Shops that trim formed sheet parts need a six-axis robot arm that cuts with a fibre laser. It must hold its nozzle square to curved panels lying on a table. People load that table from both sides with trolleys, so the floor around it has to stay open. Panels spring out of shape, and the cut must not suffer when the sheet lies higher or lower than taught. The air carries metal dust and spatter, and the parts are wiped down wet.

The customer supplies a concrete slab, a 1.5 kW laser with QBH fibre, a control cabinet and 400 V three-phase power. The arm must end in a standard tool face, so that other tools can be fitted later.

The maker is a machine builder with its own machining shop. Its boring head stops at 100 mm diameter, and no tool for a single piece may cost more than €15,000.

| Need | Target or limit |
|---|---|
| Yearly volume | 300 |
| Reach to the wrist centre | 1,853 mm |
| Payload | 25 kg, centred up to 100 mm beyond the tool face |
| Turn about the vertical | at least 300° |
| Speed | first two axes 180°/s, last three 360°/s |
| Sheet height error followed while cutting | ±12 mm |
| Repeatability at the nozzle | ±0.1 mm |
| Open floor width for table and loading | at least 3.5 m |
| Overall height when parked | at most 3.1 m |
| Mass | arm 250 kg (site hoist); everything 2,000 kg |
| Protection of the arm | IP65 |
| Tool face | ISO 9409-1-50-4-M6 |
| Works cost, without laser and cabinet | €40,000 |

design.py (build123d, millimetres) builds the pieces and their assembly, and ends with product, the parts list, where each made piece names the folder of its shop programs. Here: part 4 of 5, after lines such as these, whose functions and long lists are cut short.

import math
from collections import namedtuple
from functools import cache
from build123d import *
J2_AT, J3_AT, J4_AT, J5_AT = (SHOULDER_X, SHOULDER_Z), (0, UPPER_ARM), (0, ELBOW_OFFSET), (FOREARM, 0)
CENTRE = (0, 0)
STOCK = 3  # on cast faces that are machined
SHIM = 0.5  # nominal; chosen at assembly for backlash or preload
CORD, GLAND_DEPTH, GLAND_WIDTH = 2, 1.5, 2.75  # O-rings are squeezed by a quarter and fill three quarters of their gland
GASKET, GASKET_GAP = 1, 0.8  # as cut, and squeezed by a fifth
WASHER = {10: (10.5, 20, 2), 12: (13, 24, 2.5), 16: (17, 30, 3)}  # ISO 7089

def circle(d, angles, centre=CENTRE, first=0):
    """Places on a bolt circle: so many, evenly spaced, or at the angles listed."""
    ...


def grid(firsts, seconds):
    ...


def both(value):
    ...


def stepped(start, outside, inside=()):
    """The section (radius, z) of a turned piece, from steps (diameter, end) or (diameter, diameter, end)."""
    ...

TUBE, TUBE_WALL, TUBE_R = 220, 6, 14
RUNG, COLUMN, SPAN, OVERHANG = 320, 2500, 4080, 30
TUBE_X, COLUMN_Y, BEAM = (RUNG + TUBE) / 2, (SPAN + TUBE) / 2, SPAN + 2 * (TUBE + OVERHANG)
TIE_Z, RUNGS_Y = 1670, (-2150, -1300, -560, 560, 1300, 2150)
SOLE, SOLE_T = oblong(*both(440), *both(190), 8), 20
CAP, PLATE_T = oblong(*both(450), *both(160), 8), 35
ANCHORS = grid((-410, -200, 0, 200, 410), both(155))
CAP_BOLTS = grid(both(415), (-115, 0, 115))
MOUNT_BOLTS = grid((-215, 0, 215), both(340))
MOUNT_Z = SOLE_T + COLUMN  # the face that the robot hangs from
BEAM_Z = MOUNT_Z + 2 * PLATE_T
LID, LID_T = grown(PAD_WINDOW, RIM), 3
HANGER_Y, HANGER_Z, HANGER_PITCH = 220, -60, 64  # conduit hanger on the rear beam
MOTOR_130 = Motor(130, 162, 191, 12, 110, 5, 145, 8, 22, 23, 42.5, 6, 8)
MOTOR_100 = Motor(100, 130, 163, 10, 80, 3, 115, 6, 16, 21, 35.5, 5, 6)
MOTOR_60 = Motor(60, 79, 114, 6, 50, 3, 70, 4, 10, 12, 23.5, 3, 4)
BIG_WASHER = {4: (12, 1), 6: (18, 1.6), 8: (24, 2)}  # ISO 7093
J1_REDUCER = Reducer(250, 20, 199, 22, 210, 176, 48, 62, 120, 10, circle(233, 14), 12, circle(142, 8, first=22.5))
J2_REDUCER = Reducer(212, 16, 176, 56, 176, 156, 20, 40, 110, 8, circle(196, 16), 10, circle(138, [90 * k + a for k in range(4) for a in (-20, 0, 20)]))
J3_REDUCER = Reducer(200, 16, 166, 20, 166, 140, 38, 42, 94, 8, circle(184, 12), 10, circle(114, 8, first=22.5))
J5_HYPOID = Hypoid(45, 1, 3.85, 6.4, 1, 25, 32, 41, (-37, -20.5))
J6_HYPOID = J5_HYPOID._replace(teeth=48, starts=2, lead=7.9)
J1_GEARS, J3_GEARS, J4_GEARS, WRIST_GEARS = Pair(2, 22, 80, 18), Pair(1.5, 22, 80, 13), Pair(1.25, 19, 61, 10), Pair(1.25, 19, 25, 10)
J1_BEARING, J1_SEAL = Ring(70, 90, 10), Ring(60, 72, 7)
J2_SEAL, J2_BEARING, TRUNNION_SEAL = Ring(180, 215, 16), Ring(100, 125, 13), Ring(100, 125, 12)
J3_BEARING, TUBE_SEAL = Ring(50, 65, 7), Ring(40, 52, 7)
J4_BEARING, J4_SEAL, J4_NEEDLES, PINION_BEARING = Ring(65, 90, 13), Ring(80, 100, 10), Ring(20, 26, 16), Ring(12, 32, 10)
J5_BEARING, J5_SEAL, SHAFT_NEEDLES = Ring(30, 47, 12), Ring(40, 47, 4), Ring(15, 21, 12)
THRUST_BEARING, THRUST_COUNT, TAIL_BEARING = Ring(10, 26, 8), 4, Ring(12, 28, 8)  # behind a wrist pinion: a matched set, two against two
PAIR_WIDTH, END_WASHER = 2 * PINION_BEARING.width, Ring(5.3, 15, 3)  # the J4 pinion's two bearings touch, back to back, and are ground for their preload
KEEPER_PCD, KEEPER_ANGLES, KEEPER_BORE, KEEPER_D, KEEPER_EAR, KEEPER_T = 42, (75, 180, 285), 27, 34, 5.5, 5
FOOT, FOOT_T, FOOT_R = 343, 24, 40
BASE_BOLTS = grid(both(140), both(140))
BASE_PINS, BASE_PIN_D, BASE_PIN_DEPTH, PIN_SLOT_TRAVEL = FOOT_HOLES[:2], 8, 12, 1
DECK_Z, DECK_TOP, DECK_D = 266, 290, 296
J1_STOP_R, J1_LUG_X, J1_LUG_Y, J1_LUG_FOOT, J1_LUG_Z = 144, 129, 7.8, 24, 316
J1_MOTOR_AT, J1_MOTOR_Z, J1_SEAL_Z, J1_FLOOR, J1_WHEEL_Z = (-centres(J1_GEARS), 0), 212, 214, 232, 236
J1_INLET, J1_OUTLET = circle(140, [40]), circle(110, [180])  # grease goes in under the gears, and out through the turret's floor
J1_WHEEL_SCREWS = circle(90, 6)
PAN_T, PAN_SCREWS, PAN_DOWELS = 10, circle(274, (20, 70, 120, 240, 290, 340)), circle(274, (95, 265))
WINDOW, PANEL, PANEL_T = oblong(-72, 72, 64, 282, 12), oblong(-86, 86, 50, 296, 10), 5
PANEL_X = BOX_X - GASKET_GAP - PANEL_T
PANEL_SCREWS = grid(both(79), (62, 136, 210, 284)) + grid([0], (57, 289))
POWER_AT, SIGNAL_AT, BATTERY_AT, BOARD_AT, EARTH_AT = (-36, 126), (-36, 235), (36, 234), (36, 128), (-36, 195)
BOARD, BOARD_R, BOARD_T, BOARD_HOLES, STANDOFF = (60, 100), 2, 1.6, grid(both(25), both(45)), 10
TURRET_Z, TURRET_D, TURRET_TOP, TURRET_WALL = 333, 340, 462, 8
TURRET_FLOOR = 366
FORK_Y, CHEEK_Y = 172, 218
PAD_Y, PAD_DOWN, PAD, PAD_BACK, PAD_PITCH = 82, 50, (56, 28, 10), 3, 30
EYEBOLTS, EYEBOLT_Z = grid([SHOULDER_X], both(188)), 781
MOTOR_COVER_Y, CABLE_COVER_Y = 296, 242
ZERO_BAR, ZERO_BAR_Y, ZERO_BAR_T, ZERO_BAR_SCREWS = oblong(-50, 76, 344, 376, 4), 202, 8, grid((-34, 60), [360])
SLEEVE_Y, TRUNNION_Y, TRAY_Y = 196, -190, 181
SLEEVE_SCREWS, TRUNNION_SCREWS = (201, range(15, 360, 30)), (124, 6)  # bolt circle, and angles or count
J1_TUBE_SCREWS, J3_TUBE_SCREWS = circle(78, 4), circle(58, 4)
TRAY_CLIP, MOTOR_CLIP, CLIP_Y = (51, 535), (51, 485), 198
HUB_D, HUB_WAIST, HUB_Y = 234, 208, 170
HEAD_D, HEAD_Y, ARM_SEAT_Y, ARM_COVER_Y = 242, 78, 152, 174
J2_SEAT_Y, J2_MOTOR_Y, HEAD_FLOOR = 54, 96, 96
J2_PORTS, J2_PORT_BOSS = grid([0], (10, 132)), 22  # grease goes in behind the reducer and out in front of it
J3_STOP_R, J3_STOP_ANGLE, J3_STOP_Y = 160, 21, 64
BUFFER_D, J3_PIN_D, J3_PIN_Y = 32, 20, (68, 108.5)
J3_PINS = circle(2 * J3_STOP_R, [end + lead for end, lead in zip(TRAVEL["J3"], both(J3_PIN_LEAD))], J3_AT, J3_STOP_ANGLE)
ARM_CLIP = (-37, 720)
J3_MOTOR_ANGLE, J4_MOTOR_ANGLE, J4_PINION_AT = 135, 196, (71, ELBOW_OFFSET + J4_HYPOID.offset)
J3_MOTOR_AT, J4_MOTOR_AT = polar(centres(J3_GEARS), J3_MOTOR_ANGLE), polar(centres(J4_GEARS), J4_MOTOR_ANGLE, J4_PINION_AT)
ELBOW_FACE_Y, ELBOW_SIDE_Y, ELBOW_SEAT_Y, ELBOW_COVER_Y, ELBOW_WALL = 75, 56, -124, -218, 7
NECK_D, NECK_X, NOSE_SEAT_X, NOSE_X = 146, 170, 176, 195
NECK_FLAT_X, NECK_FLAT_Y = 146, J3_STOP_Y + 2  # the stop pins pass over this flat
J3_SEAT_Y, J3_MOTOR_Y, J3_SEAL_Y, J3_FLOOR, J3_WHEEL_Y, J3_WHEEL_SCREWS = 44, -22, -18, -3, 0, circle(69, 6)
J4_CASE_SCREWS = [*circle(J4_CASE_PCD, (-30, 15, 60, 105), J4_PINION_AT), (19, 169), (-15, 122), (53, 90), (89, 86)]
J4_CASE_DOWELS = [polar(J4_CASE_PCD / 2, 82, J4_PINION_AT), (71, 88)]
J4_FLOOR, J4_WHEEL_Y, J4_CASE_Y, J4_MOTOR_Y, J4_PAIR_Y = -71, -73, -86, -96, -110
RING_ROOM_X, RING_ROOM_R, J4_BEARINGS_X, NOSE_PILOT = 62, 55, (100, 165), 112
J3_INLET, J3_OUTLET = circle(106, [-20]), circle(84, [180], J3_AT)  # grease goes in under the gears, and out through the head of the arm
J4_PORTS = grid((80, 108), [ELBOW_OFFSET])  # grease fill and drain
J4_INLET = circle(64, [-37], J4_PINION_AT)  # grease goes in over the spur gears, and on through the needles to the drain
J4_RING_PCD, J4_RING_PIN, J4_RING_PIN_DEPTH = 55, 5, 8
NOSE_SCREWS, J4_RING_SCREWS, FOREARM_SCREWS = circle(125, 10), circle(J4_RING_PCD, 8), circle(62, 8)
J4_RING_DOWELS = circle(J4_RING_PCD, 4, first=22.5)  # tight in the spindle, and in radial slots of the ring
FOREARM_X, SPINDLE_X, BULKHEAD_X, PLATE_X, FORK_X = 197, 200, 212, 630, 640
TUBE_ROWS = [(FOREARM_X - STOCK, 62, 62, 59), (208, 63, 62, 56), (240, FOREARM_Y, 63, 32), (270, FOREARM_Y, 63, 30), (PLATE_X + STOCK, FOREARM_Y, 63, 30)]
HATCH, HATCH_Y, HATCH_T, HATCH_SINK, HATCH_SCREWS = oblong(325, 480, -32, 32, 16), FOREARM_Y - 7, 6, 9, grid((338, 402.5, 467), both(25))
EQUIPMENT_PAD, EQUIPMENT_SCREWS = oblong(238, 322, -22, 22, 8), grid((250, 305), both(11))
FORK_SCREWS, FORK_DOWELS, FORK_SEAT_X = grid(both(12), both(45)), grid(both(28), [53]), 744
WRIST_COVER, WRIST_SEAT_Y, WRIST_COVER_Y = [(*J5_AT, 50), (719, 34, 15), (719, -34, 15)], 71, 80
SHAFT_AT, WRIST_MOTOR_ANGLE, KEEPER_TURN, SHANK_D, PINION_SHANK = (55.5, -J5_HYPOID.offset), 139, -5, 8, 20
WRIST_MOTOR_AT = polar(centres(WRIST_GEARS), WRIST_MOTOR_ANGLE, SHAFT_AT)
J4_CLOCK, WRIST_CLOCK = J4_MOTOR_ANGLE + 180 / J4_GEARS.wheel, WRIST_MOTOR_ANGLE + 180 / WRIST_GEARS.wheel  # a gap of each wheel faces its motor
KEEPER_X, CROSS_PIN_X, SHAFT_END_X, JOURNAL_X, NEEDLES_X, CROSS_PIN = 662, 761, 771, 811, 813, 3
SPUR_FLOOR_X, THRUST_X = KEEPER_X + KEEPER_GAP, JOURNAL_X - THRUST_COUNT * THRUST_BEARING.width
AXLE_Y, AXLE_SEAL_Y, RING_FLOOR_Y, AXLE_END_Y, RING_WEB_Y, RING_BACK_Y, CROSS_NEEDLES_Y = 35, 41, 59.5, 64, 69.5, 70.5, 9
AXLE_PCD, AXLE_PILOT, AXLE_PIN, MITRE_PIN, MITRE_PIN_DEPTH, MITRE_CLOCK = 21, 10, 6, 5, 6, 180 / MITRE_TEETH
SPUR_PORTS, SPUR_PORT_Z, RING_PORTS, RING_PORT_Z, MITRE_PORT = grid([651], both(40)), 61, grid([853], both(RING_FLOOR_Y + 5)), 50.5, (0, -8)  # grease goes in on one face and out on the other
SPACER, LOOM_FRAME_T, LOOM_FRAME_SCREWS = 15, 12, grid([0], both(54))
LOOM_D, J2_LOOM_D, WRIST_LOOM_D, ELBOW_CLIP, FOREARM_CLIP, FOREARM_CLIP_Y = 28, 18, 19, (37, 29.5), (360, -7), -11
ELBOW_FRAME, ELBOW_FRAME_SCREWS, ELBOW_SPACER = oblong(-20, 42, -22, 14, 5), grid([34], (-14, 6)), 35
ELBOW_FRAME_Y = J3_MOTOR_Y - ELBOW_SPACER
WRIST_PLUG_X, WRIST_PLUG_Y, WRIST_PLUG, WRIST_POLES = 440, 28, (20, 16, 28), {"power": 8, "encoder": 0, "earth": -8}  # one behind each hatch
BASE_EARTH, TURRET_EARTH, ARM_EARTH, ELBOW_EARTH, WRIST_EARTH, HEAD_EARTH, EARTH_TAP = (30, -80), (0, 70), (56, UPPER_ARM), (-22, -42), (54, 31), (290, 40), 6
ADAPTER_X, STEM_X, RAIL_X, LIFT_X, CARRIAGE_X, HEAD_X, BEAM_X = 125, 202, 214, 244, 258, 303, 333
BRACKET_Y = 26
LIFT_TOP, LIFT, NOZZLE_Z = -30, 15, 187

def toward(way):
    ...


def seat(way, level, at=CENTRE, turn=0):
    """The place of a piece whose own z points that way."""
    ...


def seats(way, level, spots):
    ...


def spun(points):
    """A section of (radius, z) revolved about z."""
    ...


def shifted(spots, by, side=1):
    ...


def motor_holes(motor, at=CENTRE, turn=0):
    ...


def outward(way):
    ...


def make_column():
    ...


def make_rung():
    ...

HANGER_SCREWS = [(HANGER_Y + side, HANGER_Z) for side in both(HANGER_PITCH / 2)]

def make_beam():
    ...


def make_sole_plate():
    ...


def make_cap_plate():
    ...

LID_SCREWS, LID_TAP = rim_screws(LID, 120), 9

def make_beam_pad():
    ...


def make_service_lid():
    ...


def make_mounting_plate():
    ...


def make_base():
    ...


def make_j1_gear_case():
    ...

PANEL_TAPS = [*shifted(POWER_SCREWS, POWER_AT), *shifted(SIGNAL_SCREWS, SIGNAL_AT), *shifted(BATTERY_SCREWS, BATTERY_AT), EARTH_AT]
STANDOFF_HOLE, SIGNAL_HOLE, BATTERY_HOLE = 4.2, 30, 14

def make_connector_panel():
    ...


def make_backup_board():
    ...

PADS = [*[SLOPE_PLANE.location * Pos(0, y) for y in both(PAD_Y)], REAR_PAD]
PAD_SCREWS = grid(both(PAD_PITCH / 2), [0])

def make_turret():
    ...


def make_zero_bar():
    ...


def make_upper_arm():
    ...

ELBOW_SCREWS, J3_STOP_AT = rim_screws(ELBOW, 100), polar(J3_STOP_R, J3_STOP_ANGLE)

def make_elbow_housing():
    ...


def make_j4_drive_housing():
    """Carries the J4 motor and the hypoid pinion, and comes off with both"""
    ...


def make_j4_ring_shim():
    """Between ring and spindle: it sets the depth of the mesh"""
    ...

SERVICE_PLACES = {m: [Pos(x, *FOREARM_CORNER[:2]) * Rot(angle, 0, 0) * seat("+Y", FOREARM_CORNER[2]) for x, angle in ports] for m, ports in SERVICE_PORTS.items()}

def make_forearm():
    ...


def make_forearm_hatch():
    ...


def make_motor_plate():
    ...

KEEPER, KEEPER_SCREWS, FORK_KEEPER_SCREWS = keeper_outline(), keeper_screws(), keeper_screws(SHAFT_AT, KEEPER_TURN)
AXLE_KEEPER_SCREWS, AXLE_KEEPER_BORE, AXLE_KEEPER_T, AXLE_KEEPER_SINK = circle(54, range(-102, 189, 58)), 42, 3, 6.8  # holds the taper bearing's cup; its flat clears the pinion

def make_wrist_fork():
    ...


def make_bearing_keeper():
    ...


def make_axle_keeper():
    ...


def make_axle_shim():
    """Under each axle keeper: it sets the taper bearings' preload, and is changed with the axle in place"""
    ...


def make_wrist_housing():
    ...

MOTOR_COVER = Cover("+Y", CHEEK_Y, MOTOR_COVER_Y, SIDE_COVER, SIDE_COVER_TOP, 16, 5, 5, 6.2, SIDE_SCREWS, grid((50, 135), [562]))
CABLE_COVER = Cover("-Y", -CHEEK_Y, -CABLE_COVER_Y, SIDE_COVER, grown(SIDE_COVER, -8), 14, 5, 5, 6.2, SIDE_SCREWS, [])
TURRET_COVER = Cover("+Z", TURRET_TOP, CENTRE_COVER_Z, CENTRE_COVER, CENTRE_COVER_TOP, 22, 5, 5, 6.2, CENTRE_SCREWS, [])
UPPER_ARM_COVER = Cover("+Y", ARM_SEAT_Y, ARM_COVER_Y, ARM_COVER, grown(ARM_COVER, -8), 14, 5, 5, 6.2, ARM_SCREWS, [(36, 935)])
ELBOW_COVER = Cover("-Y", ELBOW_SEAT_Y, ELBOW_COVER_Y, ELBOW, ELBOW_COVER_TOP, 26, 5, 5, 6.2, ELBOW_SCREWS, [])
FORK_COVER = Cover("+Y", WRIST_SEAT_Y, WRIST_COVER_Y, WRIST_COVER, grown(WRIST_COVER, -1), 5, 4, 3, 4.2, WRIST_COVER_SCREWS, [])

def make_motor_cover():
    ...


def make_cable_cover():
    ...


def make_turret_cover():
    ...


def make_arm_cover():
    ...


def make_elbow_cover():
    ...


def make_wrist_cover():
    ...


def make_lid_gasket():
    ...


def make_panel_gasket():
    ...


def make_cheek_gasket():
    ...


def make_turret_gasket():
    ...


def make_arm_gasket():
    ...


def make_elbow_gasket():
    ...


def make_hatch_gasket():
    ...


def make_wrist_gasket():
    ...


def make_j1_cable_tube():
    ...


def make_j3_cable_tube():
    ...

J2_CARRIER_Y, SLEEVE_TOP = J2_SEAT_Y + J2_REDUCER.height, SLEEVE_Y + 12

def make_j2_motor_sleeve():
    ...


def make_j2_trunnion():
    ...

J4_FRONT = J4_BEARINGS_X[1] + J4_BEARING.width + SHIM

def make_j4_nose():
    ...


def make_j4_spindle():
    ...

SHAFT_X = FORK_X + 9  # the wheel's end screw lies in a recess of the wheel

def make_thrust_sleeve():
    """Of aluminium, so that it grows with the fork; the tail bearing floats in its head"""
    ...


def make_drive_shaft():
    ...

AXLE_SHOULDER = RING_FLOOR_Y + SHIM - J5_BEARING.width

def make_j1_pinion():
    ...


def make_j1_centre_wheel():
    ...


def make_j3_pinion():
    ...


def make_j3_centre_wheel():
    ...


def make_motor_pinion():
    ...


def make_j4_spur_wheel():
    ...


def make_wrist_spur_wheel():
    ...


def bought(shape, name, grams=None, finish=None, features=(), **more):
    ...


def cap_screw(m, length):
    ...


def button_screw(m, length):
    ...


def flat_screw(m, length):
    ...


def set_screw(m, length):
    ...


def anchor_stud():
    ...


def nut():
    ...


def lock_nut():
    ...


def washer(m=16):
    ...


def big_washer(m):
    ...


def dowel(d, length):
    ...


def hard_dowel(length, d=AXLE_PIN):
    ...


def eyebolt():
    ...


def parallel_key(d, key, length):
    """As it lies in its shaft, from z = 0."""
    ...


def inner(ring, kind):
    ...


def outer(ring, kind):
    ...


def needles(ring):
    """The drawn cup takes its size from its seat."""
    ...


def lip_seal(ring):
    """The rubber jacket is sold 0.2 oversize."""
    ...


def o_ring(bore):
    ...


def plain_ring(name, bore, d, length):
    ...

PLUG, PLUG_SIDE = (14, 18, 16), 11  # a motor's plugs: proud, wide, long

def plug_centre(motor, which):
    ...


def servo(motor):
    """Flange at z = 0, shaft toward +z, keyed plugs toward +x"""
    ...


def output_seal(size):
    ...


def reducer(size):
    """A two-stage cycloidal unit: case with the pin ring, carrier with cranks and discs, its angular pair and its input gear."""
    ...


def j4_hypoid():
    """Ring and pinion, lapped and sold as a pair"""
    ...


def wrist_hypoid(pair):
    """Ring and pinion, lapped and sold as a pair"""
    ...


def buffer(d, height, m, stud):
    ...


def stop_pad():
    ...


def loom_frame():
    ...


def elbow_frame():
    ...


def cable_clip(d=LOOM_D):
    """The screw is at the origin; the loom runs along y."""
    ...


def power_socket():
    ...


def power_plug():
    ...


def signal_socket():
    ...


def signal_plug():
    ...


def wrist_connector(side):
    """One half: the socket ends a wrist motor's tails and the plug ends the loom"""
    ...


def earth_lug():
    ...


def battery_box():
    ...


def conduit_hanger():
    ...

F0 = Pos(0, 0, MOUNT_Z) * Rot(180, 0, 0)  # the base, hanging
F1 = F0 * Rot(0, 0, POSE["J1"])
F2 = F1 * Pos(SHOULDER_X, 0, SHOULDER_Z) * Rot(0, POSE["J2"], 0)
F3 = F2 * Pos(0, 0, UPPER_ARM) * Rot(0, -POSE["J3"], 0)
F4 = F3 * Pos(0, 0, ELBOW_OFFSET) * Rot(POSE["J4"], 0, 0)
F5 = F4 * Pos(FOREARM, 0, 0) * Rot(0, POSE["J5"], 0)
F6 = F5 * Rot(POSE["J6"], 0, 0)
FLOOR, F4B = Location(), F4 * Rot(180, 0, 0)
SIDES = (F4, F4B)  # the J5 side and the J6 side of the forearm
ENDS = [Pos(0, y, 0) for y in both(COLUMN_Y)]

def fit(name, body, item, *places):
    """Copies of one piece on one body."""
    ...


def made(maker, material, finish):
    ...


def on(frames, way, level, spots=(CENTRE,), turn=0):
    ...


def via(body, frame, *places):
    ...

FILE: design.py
def plugged(joint, which, face, run=25):
    """The last two points of a lead, into that face of its motor's plug."""
    motor, body, place = MOTORS[joint]
    half = PLUG["XYZ".index(face[1])] / 2
    return via(body, place, *[plug_centre(motor, which) + toward(face) * (half + gap) for gap in (run, 0)])


# Each motor: size, the link that carries it, and its flange. Rotors and wheels are clocked tooth to gap.
MOTORS = {"J1": (MOTOR_130, "portal", F0 * seat("+Z", J1_MOTOR_Z, J1_MOTOR_AT)),
          "J2": (MOTOR_130, "turret", F1 * seat("-Y", J2_MOTOR_Y, J2_AT, -90)),
          "J3": (MOTOR_100, "elbow", F3 * seat("+Y", J3_MOTOR_Y, J3_MOTOR_AT, J3_MOTOR_ANGLE + 180)),
          "J4": (MOTOR_60, "elbow", F3 * seat("+Y", J4_MOTOR_Y, J4_MOTOR_AT, J4_MOTOR_ANGLE + 90)),
          "J5": (MOTOR_60, "forearm", F4 * seat("+X", PLATE_X, WRIST_MOTOR_AT, 90)),
          "J6": (MOTOR_60, "forearm", F4B * seat("+X", PLATE_X, WRIST_MOTOR_AT, 90)),
          "Lift": (MOTOR_60, "flange", F6 * seat("+Z", LIFT_TOP, (LIFT_X, 0), 180))}
M1, M2, M3, M4, M5, M6, M7 = (place for _, _, place in MOTORS.values())
R4 = M4 * Rot(0, 0, -90)
R5, R6 = on(SIDES, "+X", PLATE_X, [WRIST_MOTOR_AT], WRIST_MOTOR_ANGLE + 180)
G1, G2, G3 = F0 * seat("+Z", DECK_TOP), F2 * seat("+Y", J2_SEAT_Y), F3 * seat("+Y", J3_SEAT_Y)  # reducer cases
C1, C2, C3 = F1 * seat("+Z", DECK_TOP), F1 * seat("+Y", J2_SEAT_Y, J2_AT), F2 * seat("+Y", J3_SEAT_Y, J3_AT)  # their carriers
W1, W3 = F0 * seat("+Z", 0, turn=180 + 180 / J1_GEARS.wheel), F3 * seat("+Y", 0, turn=J3_MOTOR_ANGLE + 180 / J3_GEARS.wheel)
W4 = F3 * seat("+Y", 0, J4_PINION_AT, J4_CLOCK)
W5, W6 = on(SIDES, "+X", 0, [SHAFT_AT], WRIST_CLOCK)
J4_KEEPER = F3 * seat("-Y", J4_PAIR_Y, J4_PINION_AT, J4_MOTOR_ANGLE)
A2, A3, A4, NOSE = F1 * seat("+Y", 0, J2_AT), F2 * seat("+Y", 0, J3_AT), F4 * seat("+X", 0), F3 * seat("+X", 0, J4_AT)
A5, A6, CROSS_AXLE = F5 * seat("+Y", 0), F6 * seat("+X", 0, turn=MITRE_CLOCK), F5 * seat("-Y", 0)
TOOL, PANEL_AT = F6 * seat("+X", 0), F0 * seat("+X", PANEL_X)
EARTHS = [("portal", PANEL_AT * seat("+Z", PANEL_T, EARTH_AT)), ("portal", F0 * seat("-Z", J1_MOTOR_Z, BASE_EARTH)), ("turret", F1 * seat("+Z", TURRET_FLOOR, TURRET_EARTH)),
          ("upper arm", F2 * seat("+Y", HEAD_FLOOR, ARM_EARTH)), ("elbow", F3 * seat("-Y", J3_MOTOR_Y, ELBOW_EARTH)), ("forearm", F4 * seat("-X", PLATE_X, WRIST_EARTH, -90)),
          ("head", F6 * seat("-Y", -BRACKET_Y, HEAD_EARTH))]
SQUEEZE = (GASKET - GASKET_GAP) / 2
SERVICE_PLUGS = {m: [F4 * place * Pos(0, 0, -0.3) for place in places] for m, places in SERVICE_PLACES.items()}
FORK_PORTS = [*seats("+Z", SPUR_PORT_Z, SPUR_PORTS), *seats("+Z", RING_PORT_Z, RING_PORTS)]
WRIST_PLUGS = [side * Pos(WRIST_PLUG_X, WRIST_PLUG_Y, 0) for side in SIDES]
REAR_BEAM = Pos(-TUBE_X, 0, BEAM_Z + TUBE / 2)

YELLOW, GREY, FRAME = "#f0cd12 paint", "#4d5153 paint", "#62615e paint"
CAST, WELDED, RUBBER = ("aluminium A356", YELLOW), ("mild steel S235", FRAME), ("rubber NBR", "black rubber")
GEAR, SHAFT, TUBING, BRIGHT = ("case-hardening steel 16MnCr5", "steel"), ("alloy steel 42CrMo4", "steel"), ("steel C45", "steel"), ("aluminium 6061-T6", "aluminium")
SEALED, BALLS, ANGULAR, STEEP, TAPERS, ROLLERS = "2RS ", "deep groove ball bearing", "angular contact ball bearing", "matched 40 degree ", "taper roller bearing 32906", "crossed roller bearing RB3510"
ROOMY = "C4 "  # the clearance class of a thin bearing that has both its rings pressed


def earthed(number, run=18):
    """The last two points of a wire into that earth lug."""
    return via(*EARTHS[number], (0, -9, 8.5 + run), (0, -9, 8.5))


def motor_screws(joint):
    motor, _, place = MOTORS[joint]
    return on(place, "-Z", -motor.flange, motor_holes(motor))


def shaft_end(rotor, motor, part):
    """Where pinion, washer and end screw sit on a motor's shaft."""
    return rotor * Pos(0, 0, {"pinion": motor.shoulder, "washer": motor.tip + 0.5, "screw": motor.tip + 0.5 + BIG_WASHER[motor.end_screw][1]}[part])


def back_to_back(shaft, level=THRUST_X, ring=THRUST_BEARING, count=THRUST_COUNT):
    return [shaft * Pos(0, 0, level + k * ring.width) for k in range(count)]


def in_gland(frames, way, top, at=CENTRE):
    return on(frames, way, top - outward(way) * GLAND_DEPTH / 2, [at])


def cover_screws(frames, cover):
    return on(frames, cover.way, cover.seat + outward(cover.way) * (GASKET_GAP + cover.grip), cover.screws)


if __name__ == "__main__":
    assembly = Compound(children=[
        # ---- portal
        *fit("Sole plate", "portal", made(make_sole_plate, *WELDED), *ENDS),  # Sole plate
        *fit("Anchor stud", "portal", anchor_stud(), *on(ENDS, "+Z", 55, ANCHORS)),  # Anchor stud
        *fit("Anchor washer", "portal", washer(), *on(ENDS, "+Z", SOLE_T, ANCHORS)),  # Anchor washer
        *fit("Anchor nut", "portal", nut(), *on(ENDS, "+Z", SOLE_T + 3, ANCHORS)),  # Anchor nut
        *fit("Column", "portal", made(make_column, *WELDED), *on(ENDS, "+Z", SOLE_T + COLUMN / 2, grid(both(TUBE_X), [0]))),  # Column
        *fit("Rung", "portal", made(make_rung, *WELDED), *on(ENDS, "+Z", TIE_Z), *on(FLOOR, "+Z", BEAM_Z + TUBE / 2, grid([0], RUNGS_Y))),  # Rung
        *fit("Cap plate", "portal", made(make_cap_plate, *WELDED), *on(ENDS, "+Z", MOUNT_Z), *on(ENDS, "+Z", MOUNT_Z + PLATE_T)),  # Cap plate
        *fit("Cap bolt", "portal", cap_screw(16, 90), *on(ENDS, "+Z", BEAM_Z, CAP_BOLTS)),  # Cap bolt
        *fit("Cap washer", "portal", washer(), *on(ENDS, "-Z", MOUNT_Z, CAP_BOLTS)),  # Cap washer
        *fit("Cap nut", "portal", nut(), *on(ENDS, "-Z", MOUNT_Z - 3, CAP_BOLTS)),  # Cap nut
        *fit("Beam", "portal", made(make_beam, *WELDED), REAR_BEAM, Pos(2 * TUBE_X, 0, 0) * REAR_BEAM),  # Beam
        *fit("Beam pad", "portal", made(make_beam_pad, *WELDED), Pos(0, 0, MOUNT_Z + PLATE_T)),  # Beam pad
        *fit("Lid gasket", "portal", made(make_lid_gasket, *RUBBER), Pos(0, 0, BEAM_Z - SQUEEZE)),  # Lid gasket
        *fit("Service lid", "portal", made(make_service_lid, "mild steel S235", FRAME), Pos(0, 0, BEAM_Z + GASKET_GAP)),  # Service lid
        *fit("Lid screw", "portal", cap_screw(5, 10), *on(FLOOR, "+Z", BEAM_Z + GASKET_GAP + LID_T, LID_SCREWS)),  # Lid screw
        *fit("Mounting plate", "portal", made(make_mounting_plate, *WELDED), F0 * Pos(0, 0, -PLATE_T)),  # Mounting plate
        *fit("Mounting bolt", "portal", cap_screw(20, 65), *on(F0, "+Z", 0, MOUNT_BOLTS)),  # Mounting bolt
        *fit("Conduit hanger", "portal", conduit_hanger(), *on(REAR_BEAM, "-X", -TUBE / 2, [(HANGER_Y, HANGER_Z)])),  # Conduit hanger
        *fit("Hanger screw", "portal", cap_screw(6, 12), *on(REAR_BEAM, "-X", -TUBE / 2 - 4, HANGER_SCREWS)),  # Hanger screw
        # ---- base and J1
        *fit("Base", "portal", made(make_base, "ductile iron", GREY), F0),  # Base
        *fit("Base pin", "portal", dowel(BASE_PIN_D, 2 * BASE_PIN_DEPTH), *on(F0, "+Z", -BASE_PIN_DEPTH, BASE_PINS)),  # Base pin
        *fit("Base washer", "portal", washer(), *on(F0, "+Z", FOOT_T, BASE_BOLTS)),  # Base washer
        *fit("Base bolt", "portal", cap_screw(16, 55), *on(F0, "+Z", FOOT_T + 3, BASE_BOLTS)),  # Base bolt
        *fit("J1 gear case", "portal", made(make_j1_gear_case, "aluminium A356", "aluminium"), F0),  # J1 gear case
        *fit("Gear case dowel", "portal", dowel(8, 20), *on(F0, "+Z", DECK_Z - 7, PAN_DOWELS)),  # Gear case dowel
        *fit("Gear case screw", "portal", cap_screw(8, 25), *on(F0, "-Z", DECK_Z - PAN_T, PAN_SCREWS)),  # Gear case screw
        *fit("J1 grease plug", "portal", set_screw(8, 10), *on(F0, "-Z", J1_MOTOR_Z, J1_INLET)),  # J1 grease plug
        *fit("Spacer", "portal", plain_ring("spacer sleeve", 5.3, 10, SPACER), *on(F0, "-Z", J1_MOTOR_Z, LOOM_FRAME_SCREWS)),  # Spacer
        *fit("Loom frame", "portal", loom_frame(), *on(F0, "+Z", J1_MOTOR_Z - SPACER - LOOM_FRAME_T)),  # Loom frame
        *fit("Loom frame screw", "portal", cap_screw(5, 35), *on(F0, "-Z", J1_MOTOR_Z - SPACER - LOOM_FRAME_T, LOOM_FRAME_SCREWS)),  # Loom frame screw
        *fit("J1 tube seal", "portal", lip_seal(J1_SEAL), *on(F0, "+Z", J1_SEAL_Z)),  # J1 tube seal
        *fit("J1 motor O-ring", "portal", o_ring(MOTOR_130.pilot), *in_gland(M1, "-Z", 0)),  # J1 motor O-ring
        *fit("J1 case O-ring", "portal", o_ring(J1_REDUCER.pilot), *in_gland(G1, "+Z", 0)),  # J1 case O-ring
        *fit("J1 bearing outer ring", "portal", outer(J1_BEARING, BALLS), *on(F0, "-Z", J1_FLOOR)),  # J1 bearing outer ring
        *fit("J1 bearing inner ring", "J1 input", inner(J1_BEARING, BALLS), *on(F0, "-Z", J1_FLOOR)),  # J1 bearing inner ring
        *fit("J1 reducer case", "portal", reducer(J1_REDUCER)["case"], G1),  # J1 reducer case
        *fit("J1 reducer rear bearing", "portal", reducer(J1_REDUCER)["rear bearing"], G1),  # J1 reducer rear bearing
        *fit("J1 reducer front bearing", "portal", reducer(J1_REDUCER)["front bearing"], G1),  # J1 reducer front bearing
        *fit("J1 reducer carrier", "turret", reducer(J1_REDUCER)["carrier"], C1),  # J1 reducer carrier
        *fit("J1 reducer input", "J1 input", reducer(J1_REDUCER)["input"], W1 * Pos(0, 0, DECK_TOP)),  # J1 reducer input
        *fit("J1 output seal", "portal", lip_seal(output_seal(J1_REDUCER)), *on(G1, "-Z", J1_REDUCER.height - 6)),  # J1 output seal
        *fit("J1 case screw", "portal", cap_screw(10, 35), *on(G1, "+Z", J1_REDUCER.flange, J1_REDUCER.case_holes)),  # J1 case screw
        *fit("J1 centre wheel", "J1 input", made(make_j1_centre_wheel, *GEAR), W1 * Pos(0, 0, J1_WHEEL_Z)),  # J1 centre wheel
        *fit("J1 wheel screw", "J1 input", flat_screw(5, 25), *on(W1, "-Z", J1_WHEEL_Z, J1_WHEEL_SCREWS)),  # J1 wheel screw
        *fit("J1 motor stator", "portal", servo(MOTOR_130)["stator"], M1),  # J1 motor stator
        *fit("J1 motor brake", "portal", servo(MOTOR_130)["brake"], M1),  # J1 motor brake
        *fit("J1 motor encoder", "portal", servo(MOTOR_130)["encoder"], M1),  # J1 motor encoder
        *fit("J1 motor rotor", "J1 rotor", servo(MOTOR_130)["rotor"], M1),  # J1 motor rotor
        *fit("J1 motor screw", "portal", cap_screw(8, 25), *motor_screws("J1")),  # J1 motor screw
        *fit("J1 pinion", "J1 rotor", made(make_j1_pinion, *GEAR), shaft_end(M1, MOTOR_130, "pinion")),  # J1 pinion
        *fit("J1 pinion washer", "J1 rotor", big_washer(8), shaft_end(M1, MOTOR_130, "washer")),  # J1 pinion washer
        *fit("J1 pinion screw", "J1 rotor", cap_screw(8, 16), shaft_end(M1, MOTOR_130, "screw")),  # J1 pinion screw
        *fit("Panel gasket", "portal", made(make_panel_gasket, *RUBBER), PANEL_AT * Pos(0, 0, PANEL_T - SQUEEZE)),  # Panel gasket
        *fit("Connector panel", "portal", made(make_connector_panel, "mild steel S235", GREY), PANEL_AT),  # Connector panel
        *fit("Panel screw", "portal", cap_screw(5, 12), *on(PANEL_AT, "-Z", 0, PANEL_SCREWS)),  # Panel screw
        *fit("Power socket", "portal", power_socket(), PANEL_AT * Pos(*POWER_AT)),  # Power socket
        *fit("Power plug", "portal", power_plug(), PANEL_AT * Pos(*POWER_AT)),  # Power plug
        *fit("Signal socket", "portal", signal_socket(), PANEL_AT * Pos(*SIGNAL_AT)),  # Signal socket
        *fit("Signal plug", "portal", signal_plug(), PANEL_AT * Pos(*SIGNAL_AT)),  # Signal plug
        *fit("Battery box", "portal", battery_box(), PANEL_AT * Pos(*BATTERY_AT)),  # Battery box
        *fit("Socket screw", "portal", button_screw(4, 8), *on(PANEL_AT, "-Z", -4, PANEL_TAPS[:-1])),  # Socket screw
        *[copy for body, place in EARTHS for copy in fit("Earth lock washer", body, plain_ring("toothed lock washer DIN 6797", 4.3, 8, 0.5), place)],  # Earth lock washer
        *[copy for body, place in EARTHS for copy in fit("Earth lug", body, earth_lug(), place * Pos(0, 0, 0.5))],  # Earth lug
        *[copy for body, place in EARTHS for copy in fit("Earth screw", body, button_screw(4, 6), place * Pos(0, 0, 1.3))],  # Earth screw
        *fit("Board standoff", "portal", bought(spun(stepped(0, [(STANDOFF_HOLE, STANDOFF)], [(3, STANDOFF)])), f"STANDOFF M3x{STANDOFF}"), *on(PANEL_AT, "+Z", 0, shifted(BOARD_HOLES, BOARD_AT))),  # Board standoff
        *fit("Backup board", "portal", made(make_backup_board, "FR4", "green plastic"), PANEL_AT * Pos(*BOARD_AT, STANDOFF)),  # Backup board
        *fit("Board screw", "portal", button_screw(3, 6), *on(PANEL_AT, "+Z", STANDOFF + BOARD_T, shifted(BOARD_HOLES, BOARD_AT))),  # Board screw
        # ---- turret and J2
        *fit("Turret", "turret", made(make_turret, *CAST), F1),  # Turret
        *fit("J1 buffer", "turret", buffer(BUFFER_D, 14, 20, 30), *on(F1, "-Z", TURRET_Z, [(-J1_STOP_R, 0)])),  # J1 buffer
        *fit("J1 grease plug", "turret", set_screw(8, 10), *on(F1, "+Z", TURRET_FLOOR, J1_OUTLET)),  # J1 grease plug
        *fit("Eyebolt", "turret", eyebolt(), *on(F1, "+Z", EYEBOLT_Z, EYEBOLTS, 45)),  # Eyebolt
        *fit("J1 carrier washer", "turret", washer(12), *on(F1, "+Z", TURRET_FLOOR, J1_REDUCER.carrier_holes)),  # J1 carrier washer
        *fit("J1 carrier screw", "turret", cap_screw(12, 45), *on(F1, "+Z", TURRET_FLOOR + WASHER[12][2], J1_REDUCER.carrier_holes)),  # J1 carrier screw
        *fit("J1 cable tube", "turret", made(make_j1_cable_tube, *TUBING), F1),  # J1 cable tube
        *fit("J1 tube O-ring", "turret", o_ring(J1_SEAL.bore + 1), *in_gland(F1, "+Z", TURRET_FLOOR)),  # J1 tube O-ring
        *fit("J1 tube screw", "turret", cap_screw(5, 12), *on(F1, "+Z", TURRET_FLOOR + 4, J1_TUBE_SCREWS)),  # J1 tube screw
        *fit("Turret gasket", "turret", made(make_turret_gasket, *RUBBER), *on(F1, "+Z", TURRET_TOP - SQUEEZE)),  # Turret gasket
        *fit("Turret cover", "turret", made(make_turret_cover, *CAST), F1),  # Turret cover
        *fit("Turret cover screw", "turret", cap_screw(5, 16), *cover_screws(F1, TURRET_COVER)),  # Turret cover screw
        *fit("J2 stop pad", "turret", stop_pad(), *[F1 * pad for pad in PADS]),  # J2 stop pad
        *fit("Stop pad screw", "turret", button_screw(5, 12), *on([F1 * pad for pad in PADS], "+Z", PAD_BACK, PAD_SCREWS)),  # Stop pad screw
        *fit("Zero bar", "turret", made(make_zero_bar, "mild steel S235", "zinc steel"), *on(F1, "-Y", ZERO_BAR_Y + ZERO_BAR_T)),  # Zero bar
        *fit("Zero bar screw", "turret", button_screw(5, 16), *on(F1, "+Y", ZERO_BAR_Y + ZERO_BAR_T, ZERO_BAR_SCREWS)),  # Zero bar screw
        *fit("J2 sleeve", "turret", made(make_j2_motor_sleeve, "ductile iron", "steel"), A2),  # J2 sleeve
        *fit("Sleeve O-ring", "turret", o_ring(J2_SEAL.bore + 2), *in_gland(A2, "+Z", SLEEVE_Y)),  # Sleeve O-ring
        *fit("J2 motor O-ring", "turret", o_ring(MOTOR_130.pilot), *in_gland(M2, "-Z", 0)),  # J2 motor O-ring
        *fit("J2 sleeve screw", "turret", cap_screw(10, 30), *on(A2, "+Z", SLEEVE_TOP, circle(*SLEEVE_SCREWS))),  # J2 sleeve screw
        *fit("J2 carrier screw", "turret", cap_screw(10, 25), *on(A2, "+Z", J2_MOTOR_Y - 11, J2_REDUCER.carrier_holes)),  # J2 carrier screw
        *fit("J2 reducer case", "upper arm", reducer(J2_REDUCER)["case"], G2),  # J2 reducer case
        *fit("J2 reducer rear bearing", "upper arm", reducer(J2_REDUCER)["rear bearing"], G2),  # J2 reducer rear bearing
        *fit("J2 reducer front bearing", "upper arm", reducer(J2_REDUCER)["front bearing"], G2),  # J2 reducer front bearing
        *fit("J2 reducer carrier", "turret", reducer(J2_REDUCER)["carrier"], C2),  # J2 reducer carrier
        *fit("J2 reducer input", "J2 rotor", reducer(J2_REDUCER)["input"], F1 * seat("+Y", J2_SEAT_Y, J2_AT, -90)),  # J2 reducer input
        *fit("J2 case screw", "upper arm", cap_screw(8, 30), *on(G2, "+Z", J2_REDUCER.flange, J2_REDUCER.case_holes)),  # J2 case screw
        *fit("J2 motor stator", "turret", servo(MOTOR_130)["stator"], M2),  # J2 motor stator
        *fit("J2 motor brake", "turret", servo(MOTOR_130)["brake"], M2),  # J2 motor brake
        *fit("J2 motor encoder", "turret", servo(MOTOR_130)["encoder"], M2),  # J2 motor encoder
        *fit("J2 motor rotor", "J2 rotor", servo(MOTOR_130)["rotor"], M2),  # J2 motor rotor
        *fit("J2 motor screw", "turret", cap_screw(8, 25), *motor_screws("J2")),  # J2 motor screw
        *fit("J2 draw screw", "J2 rotor", cap_screw(8, 70), M2 * Pos(0, 0, MOTOR_130.tip + 56)),  # J2 draw screw
        *fit("J2 trunnion", "turret", made(make_j2_trunnion, *TUBING), A2),  # J2 trunnion
        *fit("Trunnion O-ring", "turret", o_ring(J2_BEARING.bore + 2), *in_gland(A2, "-Z", TRUNNION_Y)),  # Trunnion O-ring
        *fit("Trunnion screw", "turret", button_screw(8, 25), *on(A2, "-Z", TRUNNION_Y - 8, circle(*TRUNNION_SCREWS))),  # Trunnion screw
        *fit("J2 bearing inner ring", "turret", inner(J2_BEARING, SEALED + ROOMY + BALLS), *on(F2, "+Y", TRUNNION_SEAL.width + 1 - HUB_Y)),  # J2 bearing inner ring
        *fit("J2 bearing outer ring", "upper arm", outer(J2_BEARING, SEALED + ROOMY + BALLS), *on(F2, "+Y", TRUNNION_SEAL.width + 1 - HUB_Y)),  # J2 bearing outer ring
        *fit("Trunnion seal", "upper arm", lip_seal(TRUNNION_SEAL), *on(F2, "+Y", -HUB_Y)),  # Trunnion seal
        *fit("J2 seal", "upper arm", lip_seal(J2_SEAL), *on(F2, "-Y", HUB_Y)),  # J2 seal
        *fit("Cheek gasket", "turret", made(make_cheek_gasket, *RUBBER), *on(F1, "-Y", CHEEK_Y + GASKET - SQUEEZE), *on(F1, "-Y", SQUEEZE - CHEEK_Y)),  # Cheek gasket
        *fit("Motor cover", "turret", made(make_motor_cover, *CAST), F1),  # Motor cover
        *fit("Motor cover screw", "turret", cap_screw(5, 16), *cover_screws(F1, MOTOR_COVER)),  # Motor cover screw
        *fit("Cover plug", "turret", button_screw(8, 8), *on(F1, "+Y", MOTOR_COVER_Y - 2, MOTOR_COVER.plugs)),  # Cover plug
        *fit("Cable cover", "turret", made(make_cable_cover, *CAST), F1),  # Cable cover
        *fit("Cable cover screw", "turret", cap_screw(5, 16), *cover_screws(F1, CABLE_COVER)),  # Cable cover screw
        *fit("Motor lead clip", "turret", cable_clip(J2_LOOM_D), *on(F1, "+Y", CLIP_Y, [MOTOR_CLIP])),  # Motor lead clip
        *fit("Lead clip screw", "turret", cap_screw(5, 12), *on(F1, "+Y", CLIP_Y + 2, [MOTOR_CLIP])),  # Lead clip screw
        *fit("Loom clip", "turret", cable_clip(), *on(F1, "-Y", -CLIP_Y, [TRAY_CLIP])),  # Loom clip
        *fit("Clip screw", "turret", cap_screw(5, 12), *on(F1, "-Y", -CLIP_Y - 2, [TRAY_CLIP])),  # Clip screw
        # ---- upper arm
        *fit("Upper arm", "upper arm", made(make_upper_arm, *CAST), F2),  # Upper arm
        *fit("Loom clip", "upper arm", cable_clip(), *on(F2, "+Y", HEAD_FLOOR, [ARM_CLIP])),  # Loom clip
        *fit("Clip screw", "upper arm", cap_screw(5, 12), *on(F2, "+Y", HEAD_FLOOR + 2, [ARM_CLIP])),  # Clip screw
        *fit("J2 grease plug", "upper arm", set_screw(8, 8), *on(F2, "-Z", -HUB_D / 2, J2_PORTS)),  # J2 grease plug
        *fit("J3 stop pin", "upper arm", dowel(J3_PIN_D, 40), *on(F2, "+Y", J3_PIN_Y[0], J3_PINS)),  # J3 stop pin
        *fit("J3 carrier washer", "upper arm", washer(10), *on(A3, "+Z", HEAD_FLOOR, J3_REDUCER.carrier_holes)),  # J3 carrier washer
        *fit("J3 carrier screw", "upper arm", cap_screw(10, 30), *on(A3, "+Z", HEAD_FLOOR + WASHER[10][2], J3_REDUCER.carrier_holes)),  # J3 carrier screw
        *fit("J3 cable tube", "upper arm", made(make_j3_cable_tube, *TUBING), A3),  # J3 cable tube
        *fit("J3 tube O-ring", "upper arm", o_ring(TUBE_SEAL.bore + 1), *in_gland(A3, "+Z", HEAD_FLOOR)),  # J3 tube O-ring
        *fit("J3 tube screw", "upper arm", cap_screw(5, 12), *on(A3, "+Z", HEAD_FLOOR + 4, J3_TUBE_SCREWS)),  # J3 tube screw
        *fit("Arm gasket", "upper arm", made(make_arm_gasket, *RUBBER), *on(F2, "-Y", ARM_SEAT_Y + GASKET - SQUEEZE)),  # Arm gasket
        *fit("Arm cover", "upper arm", made(make_arm_cover, *CAST), F2),  # Arm cover
        *fit("Arm cover screw", "upper arm", cap_screw(5, 16), *cover_screws(F2, UPPER_ARM_COVER)),  # Arm cover screw
        *fit("Cover plug", "upper arm", button_screw(8, 8), *on(F2, "+Y", ARM_COVER_Y - 2, UPPER_ARM_COVER.plugs)),  # Cover plug
        # ---- elbow, J3 and J4
        *fit("Elbow housing", "elbow", made(make_elbow_housing, *CAST), F3),  # Elbow housing
        *fit("J3 grease plug", "elbow", set_screw(8, 10), *on(F3, "-Y", J3_MOTOR_Y - STOCK, J3_INLET)),  # J3 grease plug
        *fit("J3 grease plug", "upper arm", set_screw(8, 10), *on(F2, "+Y", HEAD_FLOOR, J3_OUTLET)),  # J3 grease plug
        *fit("J4 grease plug", "elbow", set_screw(8, 10), *on(F3, "+Y", NECK_FLAT_Y, J4_PORTS)),  # J4 grease plug
        *fit("J3 tube seal", "elbow", lip_seal(TUBE_SEAL), *on(F3, "+Y", J3_SEAL_Y)),  # J3 tube seal
        *fit("J3 motor O-ring", "elbow", o_ring(MOTOR_100.pilot), *in_gland(M3, "-Z", 0)),  # J3 motor O-ring
        *fit("J3 case O-ring", "elbow", o_ring(J3_REDUCER.pilot), *in_gland(G3, "+Z", 0)),  # J3 case O-ring
        *fit("J3 bearing outer ring", "elbow", outer(J3_BEARING, BALLS), *on(F3, "-Y", J3_FLOOR)),  # J3 bearing outer ring
        *fit("J3 bearing inner ring", "J3 input", inner(J3_BEARING, BALLS), *on(F3, "-Y", J3_FLOOR)),  # J3 bearing inner ring
        *fit("J3 reducer case", "elbow", reducer(J3_REDUCER)["case"], G3),  # J3 reducer case
        *fit("J3 reducer rear bearing", "elbow", reducer(J3_REDUCER)["rear bearing"], G3),  # J3 reducer rear bearing
        *fit("J3 reducer front bearing", "elbow", reducer(J3_REDUCER)["front bearing"], G3),  # J3 reducer front bearing
        *fit("J3 reducer carrier", "upper arm", reducer(J3_REDUCER)["carrier"], C3),  # J3 reducer carrier
        *fit("J3 reducer input", "J3 input", reducer(J3_REDUCER)["input"], W3 * Pos(0, 0, J3_SEAT_Y)),  # J3 reducer input
        *fit("J3 output seal", "elbow", lip_seal(output_seal(J3_REDUCER)), *on(G3, "-Z", J3_REDUCER.height - 6)),  # J3 output seal
        *fit("J3 case screw", "elbow", cap_screw(8, 30), *on(G3, "+Z", J3_REDUCER.flange, J3_REDUCER.case_holes)),  # J3 case screw
        *fit("J3 centre wheel", "J3 input", made(make_j3_centre_wheel, *GEAR), W3 * Pos(0, 0, J3_WHEEL_Y)),  # J3 centre wheel
        *fit("J3 wheel screw", "J3 input", flat_screw(5, 20), *on(W3, "-Z", J3_WHEEL_Y, J3_WHEEL_SCREWS)),  # J3 wheel screw
        *fit("J3 motor stator", "elbow", servo(MOTOR_100)["stator"], M3),  # J3 motor stator
        *fit("J3 motor brake", "elbow", servo(MOTOR_100)["brake"], M3),  # J3 motor brake
        *fit("J3 motor encoder", "elbow", servo(MOTOR_100)["encoder"], M3),  # J3 motor encoder
        *fit("J3 motor rotor", "J3 rotor", servo(MOTOR_100)["rotor"], M3),  # J3 motor rotor
        *fit("J3 motor screw", "elbow", cap_screw(6, 20), *motor_screws("J3")),  # J3 motor screw
        *fit("J3 pinion", "J3 rotor", made(make_j3_pinion, *GEAR), shaft_end(M3, MOTOR_100, "pinion")),  # J3 pinion
        *fit("J3 pinion washer", "J3 rotor", big_washer(6), shaft_end(M3, MOTOR_100, "washer")),  # J3 pinion washer
        *fit("J3 pinion screw", "J3 rotor", cap_screw(6, 12), shaft_end(M3, MOTOR_100, "screw")),  # J3 pinion screw
        *fit("J3 buffer", "elbow", buffer(BUFFER_D, 13, 16, 25), *on(F3, "+Y", J3_STOP_Y, [J3_STOP_AT])),  # J3 buffer
        *fit("Spacer", "elbow", plain_ring("spacer sleeve", 5.3, 10, SPACER), *on(F3, "-Y", J3_MOTOR_Y, [ELBOW_CLIP])),  # Spacer
        *fit("Wrist loom clip", "elbow", cable_clip(WRIST_LOOM_D), *on(F3, "-Y", J3_MOTOR_Y - SPACER, [ELBOW_CLIP], 150)),  # Wrist loom clip
        *fit("Elbow clip screw", "elbow", cap_screw(5, 25), *on(F3, "-Y", J3_MOTOR_Y - SPACER - 2, [ELBOW_CLIP])),  # Elbow clip screw
        *fit("Elbow frame spacer", "elbow", plain_ring("spacer sleeve", 5.3, 10, ELBOW_SPACER), *on(F3, "-Y", J3_MOTOR_Y, ELBOW_FRAME_SCREWS)),  # Elbow frame spacer
        *fit("Elbow lead frame", "elbow", elbow_frame(), *on(F3, "-Y", ELBOW_FRAME_Y)),  # Elbow lead frame
        *fit("Elbow frame screw", "elbow", cap_screw(5, 55), *on(F3, "-Y", ELBOW_FRAME_Y - LOOM_FRAME_T, ELBOW_FRAME_SCREWS)),  # Elbow frame screw
        *fit("J4 drive housing", "elbow", made(make_j4_drive_housing, *BRIGHT), F3),  # J4 drive housing
        *fit("J4 grease plug", "elbow", set_screw(8, 10), *on(F3, "-Y", J4_MOTOR_Y, J4_INLET)),  # J4 grease plug

        *fit("J4 drive dowel", "elbow", dowel(5, 16), *on(F3, "+Y", J4_CASE_Y - 9, J4_CASE_DOWELS)),  # J4 drive dowel
        *fit("J4 drive screw", "elbow", cap_screw(5, 20), *on(F3, "-Y", J4_MOTOR_Y, J4_CASE_SCREWS)),  # J4 drive screw
        *fit("J4 motor O-ring", "elbow", o_ring(MOTOR_60.pilot), *in_gland(M4, "-Z", 0)),  # J4 motor O-ring
        *fit("J4 motor stator", "elbow", servo(MOTOR_60)["stator"], M4),  # J4 motor stator
        *fit("J4 motor brake", "elbow", servo(MOTOR_60)["brake"], M4),  # J4 motor brake
        *fit("J4 motor encoder", "elbow", servo(MOTOR_60)["encoder"], M4),  # J4 motor encoder
        *fit("J4 motor rotor", "J4 rotor", servo(MOTOR_60)["rotor"], R4),  # J4 motor rotor
        *fit("J4 motor screw", "elbow", cap_screw(4, 14), *motor_screws("J4")),  # J4 motor screw
        *fit("Motor pinion", "J4 rotor", made(make_motor_pinion, *GEAR), shaft_end(R4, MOTOR_60, "pinion")),  # Motor pinion
        *fit("J4 pinion washer", "J4 rotor", big_washer(4), shaft_end(R4, MOTOR_60, "washer")),  # J4 pinion washer
        *fit("J4 pinion screw", "J4 rotor", cap_screw(4, 10), shaft_end(R4, MOTOR_60, "screw")),  # J4 pinion screw
        *fit("Pinion bearing outer ring", "elbow", outer(PINION_BEARING, SEALED + STEEP + ANGULAR), *back_to_back(W4, J4_PAIR_Y, PINION_BEARING, 2)),  # Pinion bearing outer ring
        *fit("Pinion bearing inner ring", "J4 shaft", inner(PINION_BEARING, SEALED + STEEP + ANGULAR), *back_to_back(W4, J4_PAIR_Y, PINION_BEARING, 2)),  # Pinion bearing inner ring
        *fit("J4 needle bearing", "elbow", needles(J4_NEEDLES), *on(W4, "+Z", J4_FLOOR)),  # J4 needle bearing
        *fit("Bearing keeper", "elbow", made(make_bearing_keeper, "mild steel S235", "zinc steel"), J4_KEEPER),  # Bearing keeper
        *fit("Keeper screw", "elbow", button_screw(5, 16), *on(J4_KEEPER, "+Z", KEEPER_T, KEEPER_SCREWS)),  # Keeper screw
        *fit("J4 hypoid pinion", "J4 shaft", j4_hypoid()["pinion"], W4),  # J4 hypoid pinion
        *fit("J4 spur wheel", "J4 shaft", made(make_j4_spur_wheel, *GEAR), *on(W4, "-Z", J4_WHEEL_Y)),  # J4 spur wheel
        *fit("Pinion shim", "J4 shaft", plain_ring("shim washer", 12, 20, SHIM), *on(W4, "+Z", J4_PAIR_Y + PAIR_WIDTH)),  # Pinion shim
        *fit("J4 shaft washer", "J4 shaft", plain_ring("hardened washer", *END_WASHER), *on(W4, "-Z", J4_PAIR_Y)),  # J4 shaft washer
        *fit("J4 shaft screw", "J4 shaft", cap_screw(5, 12), *on(W4, "-Z", J4_PAIR_Y - END_WASHER.width)),  # J4 shaft screw
        *fit("J4 rear seal", "elbow", lip_seal(TUBE_SEAL), *on(NOSE, "+Z", RING_ROOM_X - TUBE_SEAL.width)),  # J4 rear seal
        *fit("J4 nose", "elbow", made(make_j4_nose, "aluminium 6061-T6", YELLOW), NOSE),  # J4 nose
        *fit("Nose O-ring", "elbow", o_ring(NOSE_PILOT), *in_gland(NOSE, "+Z", NECK_X)),  # Nose O-ring
        *fit("Nose screw", "elbow", cap_screw(5, 16), *on(NOSE, "+Z", NOSE_SEAT_X, NOSE_SCREWS)),  # Nose screw
        *fit("J4 bearing outer ring", "elbow", outer(J4_BEARING, ANGULAR), *[A4 * Pos(0, 0, x) for x in J4_BEARINGS_X]),  # J4 bearing outer ring
        *fit("J4 bearing inner ring", "forearm", inner(J4_BEARING, ANGULAR), *[A4 * Pos(0, 0, x) for x in J4_BEARINGS_X]),  # J4 bearing inner ring
        *fit("J4 front seal", "elbow", lip_seal(J4_SEAL), *on(NOSE, "-Z", NOSE_X)),  # J4 front seal
        *fit("Elbow gasket", "elbow", made(make_elbow_gasket, *RUBBER), *on(F3, "-Y", ELBOW_SEAT_Y + SQUEEZE)),  # Elbow gasket
        *fit("Elbow cover", "elbow", made(make_elbow_cover, *CAST), F3),  # Elbow cover
        *fit("Elbow cover screw", "elbow", cap_screw(5, 16), *cover_screws(F3, ELBOW_COVER)),  # Elbow cover screw
        # ---- forearm, with the J5 and J6 trains
        *fit("J4 spindle", "forearm", made(make_j4_spindle, *SHAFT), A4),  # J4 spindle
        *fit("Preload shim", "forearm", plain_ring("shim washer", J4_BEARING.bore, 75, SHIM), *on(A4, "-Z", J4_FRONT)),  # Preload shim
        *fit("J4 ring shim", "forearm", made(make_j4_ring_shim, "spring steel", "steel"), *on(A4, "+Z", J4_BEARINGS_X[0] - SHIM)),  # J4 ring shim
        *fit("J4 hypoid ring", "forearm", j4_hypoid()["ring"], A4),  # J4 hypoid ring
        *fit("J4 ring dowel", "forearm", hard_dowel(2 * J4_RING_PIN_DEPTH, J4_RING_PIN), *on(A4, "+Z", J4_BEARINGS_X[0] - J4_RING_PIN_DEPTH, J4_RING_DOWELS)),  # J4 ring dowel
        *fit("J4 ring screw", "forearm", cap_screw(5, 20), *on(A4, "-Z", J4_BEARINGS_X[0] - 12, J4_RING_SCREWS)),  # J4 ring screw
        *fit("Forearm", "forearm", made(make_forearm, *CAST), F4),  # Forearm
        *fit("Forearm screw", "forearm", cap_screw(8, 25), *on(F4, "+X", BULKHEAD_X, FOREARM_SCREWS)),  # Forearm screw
        *fit("Equipment plug", "forearm", set_screw(6, 6), *on(F4, "+Y", TUBE_ROWS[-1][1] - 0.5, EQUIPMENT_SCREWS)),  # Equipment plug
        *fit("Air port plug", "forearm", set_screw(5, 5), *SERVICE_PLUGS[5]),  # Air port plug
        *fit("Signal port plug", "forearm", set_screw(8, 8), *SERVICE_PLUGS[8]),  # Signal port plug
        *fit("Wrist connector socket", "forearm", wrist_connector(1), *WRIST_PLUGS),  # Wrist connector socket
        *fit("Wrist connector plug", "forearm", wrist_connector(-1), *WRIST_PLUGS),  # Wrist connector plug
        *fit("Wrist loom clip", "forearm", cable_clip(WRIST_LOOM_D), *on(F4, "+Y", FOREARM_CLIP_Y, [FOREARM_CLIP], 90)),  # Wrist loom clip
        *fit("Clip screw", "forearm", cap_screw(5, 12), *on(F4, "+Y", FOREARM_CLIP_Y + 2, [FOREARM_CLIP])),  # Clip screw
        *fit("Hatch gasket", "forearm", made(make_hatch_gasket, *RUBBER), *on(SIDES, "+Y", HATCH_Y - SQUEEZE)),  # Hatch gasket
        *fit("Forearm hatch", "forearm", made(make_forearm_hatch, "aluminium 5052-H32", YELLOW), *on(SIDES, "+Y", HATCH_Y + GASKET_GAP)),  # Forearm hatch
        *fit("Hatch screw", "forearm", flat_screw(4, 16), *on(SIDES, "+Y", HATCH_Y + GASKET_GAP + HATCH_T, HATCH_SCREWS)),  # Hatch screw
        *fit("Motor plate", "forearm", made(make_motor_plate, "aluminium 6061-T6", YELLOW), F4),  # Motor plate
        *fit("Wrist motor O-ring", "forearm", o_ring(MOTOR_60.pilot), *in_gland((M5, M6), "-Z", 0)),  # Wrist motor O-ring
        *fit("J5 motor stator", "forearm", servo(MOTOR_60)["stator"], M5),  # J5 motor stator
        *fit("J5 motor brake", "forearm", servo(MOTOR_60)["brake"], M5),  # J5 motor brake
        *fit("J5 motor encoder", "forearm", servo(MOTOR_60)["encoder"], M5),  # J5 motor encoder
        *fit("J5 motor rotor", "J5 rotor", servo(MOTOR_60)["rotor"], R5),  # J5 motor rotor
        *fit("J5 motor screw", "forearm", cap_screw(4, 14), *motor_screws("J5")),  # J5 motor screw
        *fit("Motor pinion", "J5 rotor", made(make_motor_pinion, *GEAR), shaft_end(R5, MOTOR_60, "pinion")),  # Motor pinion
        *fit("J5 pinion washer", "J5 rotor", big_washer(4), shaft_end(R5, MOTOR_60, "washer")),  # J5 pinion washer
        *fit("J5 pinion screw", "J5 rotor", cap_screw(4, 10), shaft_end(R5, MOTOR_60, "screw")),  # J5 pinion screw
        *fit("J6 motor stator", "forearm", servo(MOTOR_60)["stator"], M6),  # J6 motor stator
        *fit("J6 motor brake", "forearm", servo(MOTOR_60)["brake"], M6),  # J6 motor brake
        *fit("J6 motor encoder", "forearm", servo(MOTOR_60)["encoder"], M6),  # J6 motor encoder
        *fit("J6 motor rotor", "J6 rotor", servo(MOTOR_60)["rotor"], R6),  # J6 motor rotor
        *fit("J6 motor screw", "forearm", cap_screw(4, 14), *motor_screws("J6")),  # J6 motor screw
        *fit("Motor pinion", "J6 rotor", made(make_motor_pinion, *GEAR), shaft_end(R6, MOTOR_60, "pinion")),  # Motor pinion
        *fit("J6 pinion washer", "J6 rotor", big_washer(4), shaft_end(R6, MOTOR_60, "washer")),  # J6 pinion washer
        *fit("J6 pinion screw", "J6 rotor", cap_screw(4, 10), shaft_end(R6, MOTOR_60, "screw")),  # J6 pinion screw
        *fit("Wrist fork", "forearm", made(make_wrist_fork, *CAST), F4),  # Wrist fork
        *fit("Fork dowel", "forearm", dowel(6, 28), *on(F4, "+X", PLATE_X - 9, FORK_DOWELS)),  # Fork dowel
        *fit("Fork screw", "forearm", cap_screw(8, 130), *on(F4, "+X", FORK_SEAT_X, FORK_SCREWS)),  # Fork screw
        *fit("Wrist grease plug", "forearm", set_screw(6, 6), *[side * port for side in SIDES for port in FORK_PORTS]),  # Wrist grease plug
        *fit("Shaft needle bearing", "forearm", needles(SHAFT_NEEDLES), *on((W5, W6), "+Z", NEEDLES_X)),  # Shaft needle bearing
        *fit("Thrust sleeve", "forearm", made(make_thrust_sleeve, *BRIGHT), W5, W6),  # Thrust sleeve
        *fit("Bearing keeper", "forearm", made(make_bearing_keeper, "mild steel S235", "zinc steel"), *on(SIDES, "+X", KEEPER_X - KEEPER_T, [SHAFT_AT], KEEPER_TURN)),  # Bearing keeper
        *fit("Keeper screw", "forearm", button_screw(5, 16), *on(SIDES, "-X", KEEPER_X - KEEPER_T, FORK_KEEPER_SCREWS)),  # Keeper screw
        *fit("Drive shaft", "J5 shaft", made(make_drive_shaft, *SHAFT), W5),  # Drive shaft
        *fit("J5 hypoid pinion", "J5 shaft", wrist_hypoid(J5_HYPOID)["pinion"], W5),  # J5 hypoid pinion
        *fit("J5 shaft bearing outer ring", "forearm", outer(THRUST_BEARING, STEEP + ANGULAR), *back_to_back(W5)),  # J5 shaft bearing outer ring
        *fit("J5 shaft bearing inner ring", "J5 shaft", inner(THRUST_BEARING, STEEP + ANGULAR), *back_to_back(W5)),  # J5 shaft bearing inner ring
        *fit("J5 pinion nut", "J5 shaft", lock_nut(), *on(W5, "-Z", THRUST_X)),  # J5 pinion nut
        *fit("J5 tail bearing outer ring", "forearm", outer(TAIL_BEARING, BALLS), *on(W5, "+Z", SPUR_FLOOR_X)),  # J5 tail bearing outer ring
        *fit("J5 tail bearing inner ring", "J5 shaft", inner(TAIL_BEARING, BALLS), *on(W5, "+Z", SPUR_FLOOR_X)),  # J5 tail bearing inner ring
        *fit("J5 shaft key", "J5 shaft", parallel_key(12, 4, 10), W5 * Pos(0, 0, SHAFT_X + 2)),  # J5 shaft key
        *fit("Wrist spur wheel", "J5 shaft", made(make_wrist_spur_wheel, *GEAR), W5 * Pos(0, 0, SHAFT_X - 6)),  # Wrist spur wheel
        *fit("J5 pinion pin", "J5 shaft", dowel(CROSS_PIN, 14), *on(W5, "+X", -7, [(0, CROSS_PIN_X)])),  # J5 pinion pin
        *fit("J5 shaft washer", "J5 shaft", plain_ring("hardened washer", *END_WASHER), *on(W5, "-Z", SHAFT_X)),  # J5 shaft washer
        *fit("J5 shaft screw", "J5 shaft", cap_screw(5, 12), *on(W5, "-Z", SHAFT_X - END_WASHER.width)),  # J5 shaft screw
        *fit("Drive shaft", "J6 shaft", made(make_drive_shaft, *SHAFT), W6),  # Drive shaft
        *fit("J6 hypoid pinion", "J6 shaft", wrist_hypoid(J6_HYPOID)["pinion"], W6),  # J6 hypoid pinion
        *fit("J6 shaft bearing outer ring", "forearm", outer(THRUST_BEARING, STEEP + ANGULAR), *back_to_back(W6)),  # J6 shaft bearing outer ring
        *fit("J6 shaft bearing inner ring", "J6 shaft", inner(THRUST_BEARING, STEEP + ANGULAR), *back_to_back(W6)),  # J6 shaft bearing inner ring
        *fit("J6 pinion nut", "J6 shaft", lock_nut(), *on(W6, "-Z", THRUST_X)),  # J6 pinion nut
        *fit("J6 tail bearing outer ring", "forearm", outer(TAIL_BEARING, BALLS), *on(W6, "+Z", SPUR_FLOOR_X)),  # J6 tail bearing outer ring
        *fit("J6 tail bearing inner ring", "J6 shaft", inner(TAIL_BEARING, BALLS), *on(W6, "+Z", SPUR_FLOOR_X)),  # J6 tail bearing inner ring
        *fit("J6 shaft key", "J6 shaft", parallel_key(12, 4, 10), W6 * Pos(0, 0, SHAFT_X + 2)),  # J6 shaft key
        *fit("Wrist spur wheel", "J6 shaft", made(make_wrist_spur_wheel, *GEAR), W6 * Pos(0, 0, SHAFT_X - 6)),  # Wrist spur wheel
        *fit("J6 pinion pin", "J6 shaft", dowel(CROSS_PIN, 14), *on(W6, "+X", -7, [(0, CROSS_PIN_X)])),  # J6 pinion pin
        *fit("J6 shaft washer", "J6 shaft", plain_ring("hardened washer", *END_WASHER), *on(W6, "-Z", SHAFT_X)),  # J6 shaft washer
        *fit("J6 shaft screw", "J6 shaft", cap_screw(5, 12), *on(W6, "-Z", SHAFT_X - END_WASHER.width)),  # J6 shaft screw
        *fit("J5 seal", "forearm", lip_seal(J5_SEAL), *on(SIDES, "+Y", AXLE_SEAL_Y, [J5_AT])),  # J5 seal
        *fit("J5 bearing outer ring", "forearm", outer(J5_BEARING, TAPERS), *on(SIDES, "+Y", AXLE_SHOULDER, [J5_AT])),  # J5 bearing outer ring
        *fit("Axle shim", "forearm", made(make_axle_shim, "spring steel", "steel"), *on(SIDES, "-Y", RING_FLOOR_Y + SHIM, [J5_AT])),  # Axle shim
        *fit("Axle keeper", "forearm", made(make_axle_keeper, "mild steel S235", "zinc steel"), *on(SIDES, "-Y", RING_FLOOR_Y + SHIM + AXLE_KEEPER_T, [J5_AT])),  # Axle keeper
        *fit("Axle keeper screw", "forearm", flat_screw(3, 12), *on(SIDES, "+Y", RING_FLOOR_Y + SHIM + AXLE_KEEPER_T, shifted(AXLE_KEEPER_SCREWS, J5_AT))),  # Axle keeper screw
        *fit("Wrist gasket", "forearm", made(make_wrist_gasket, *RUBBER), *on(SIDES, "+Y", WRIST_SEAT_Y - SQUEEZE)),  # Wrist gasket
        *fit("Wrist cover", "forearm", made(make_wrist_cover, *CAST), *SIDES),  # Wrist cover
        *fit("Wrist cover screw", "forearm", cap_screw(3, 12), *cover_screws(SIDES, FORK_COVER)),  # Wrist cover screw
        # ---- wrist
        *fit("Wrist housing", "wrist", made(make_wrist_housing, *CAST), F5),  # Wrist housing
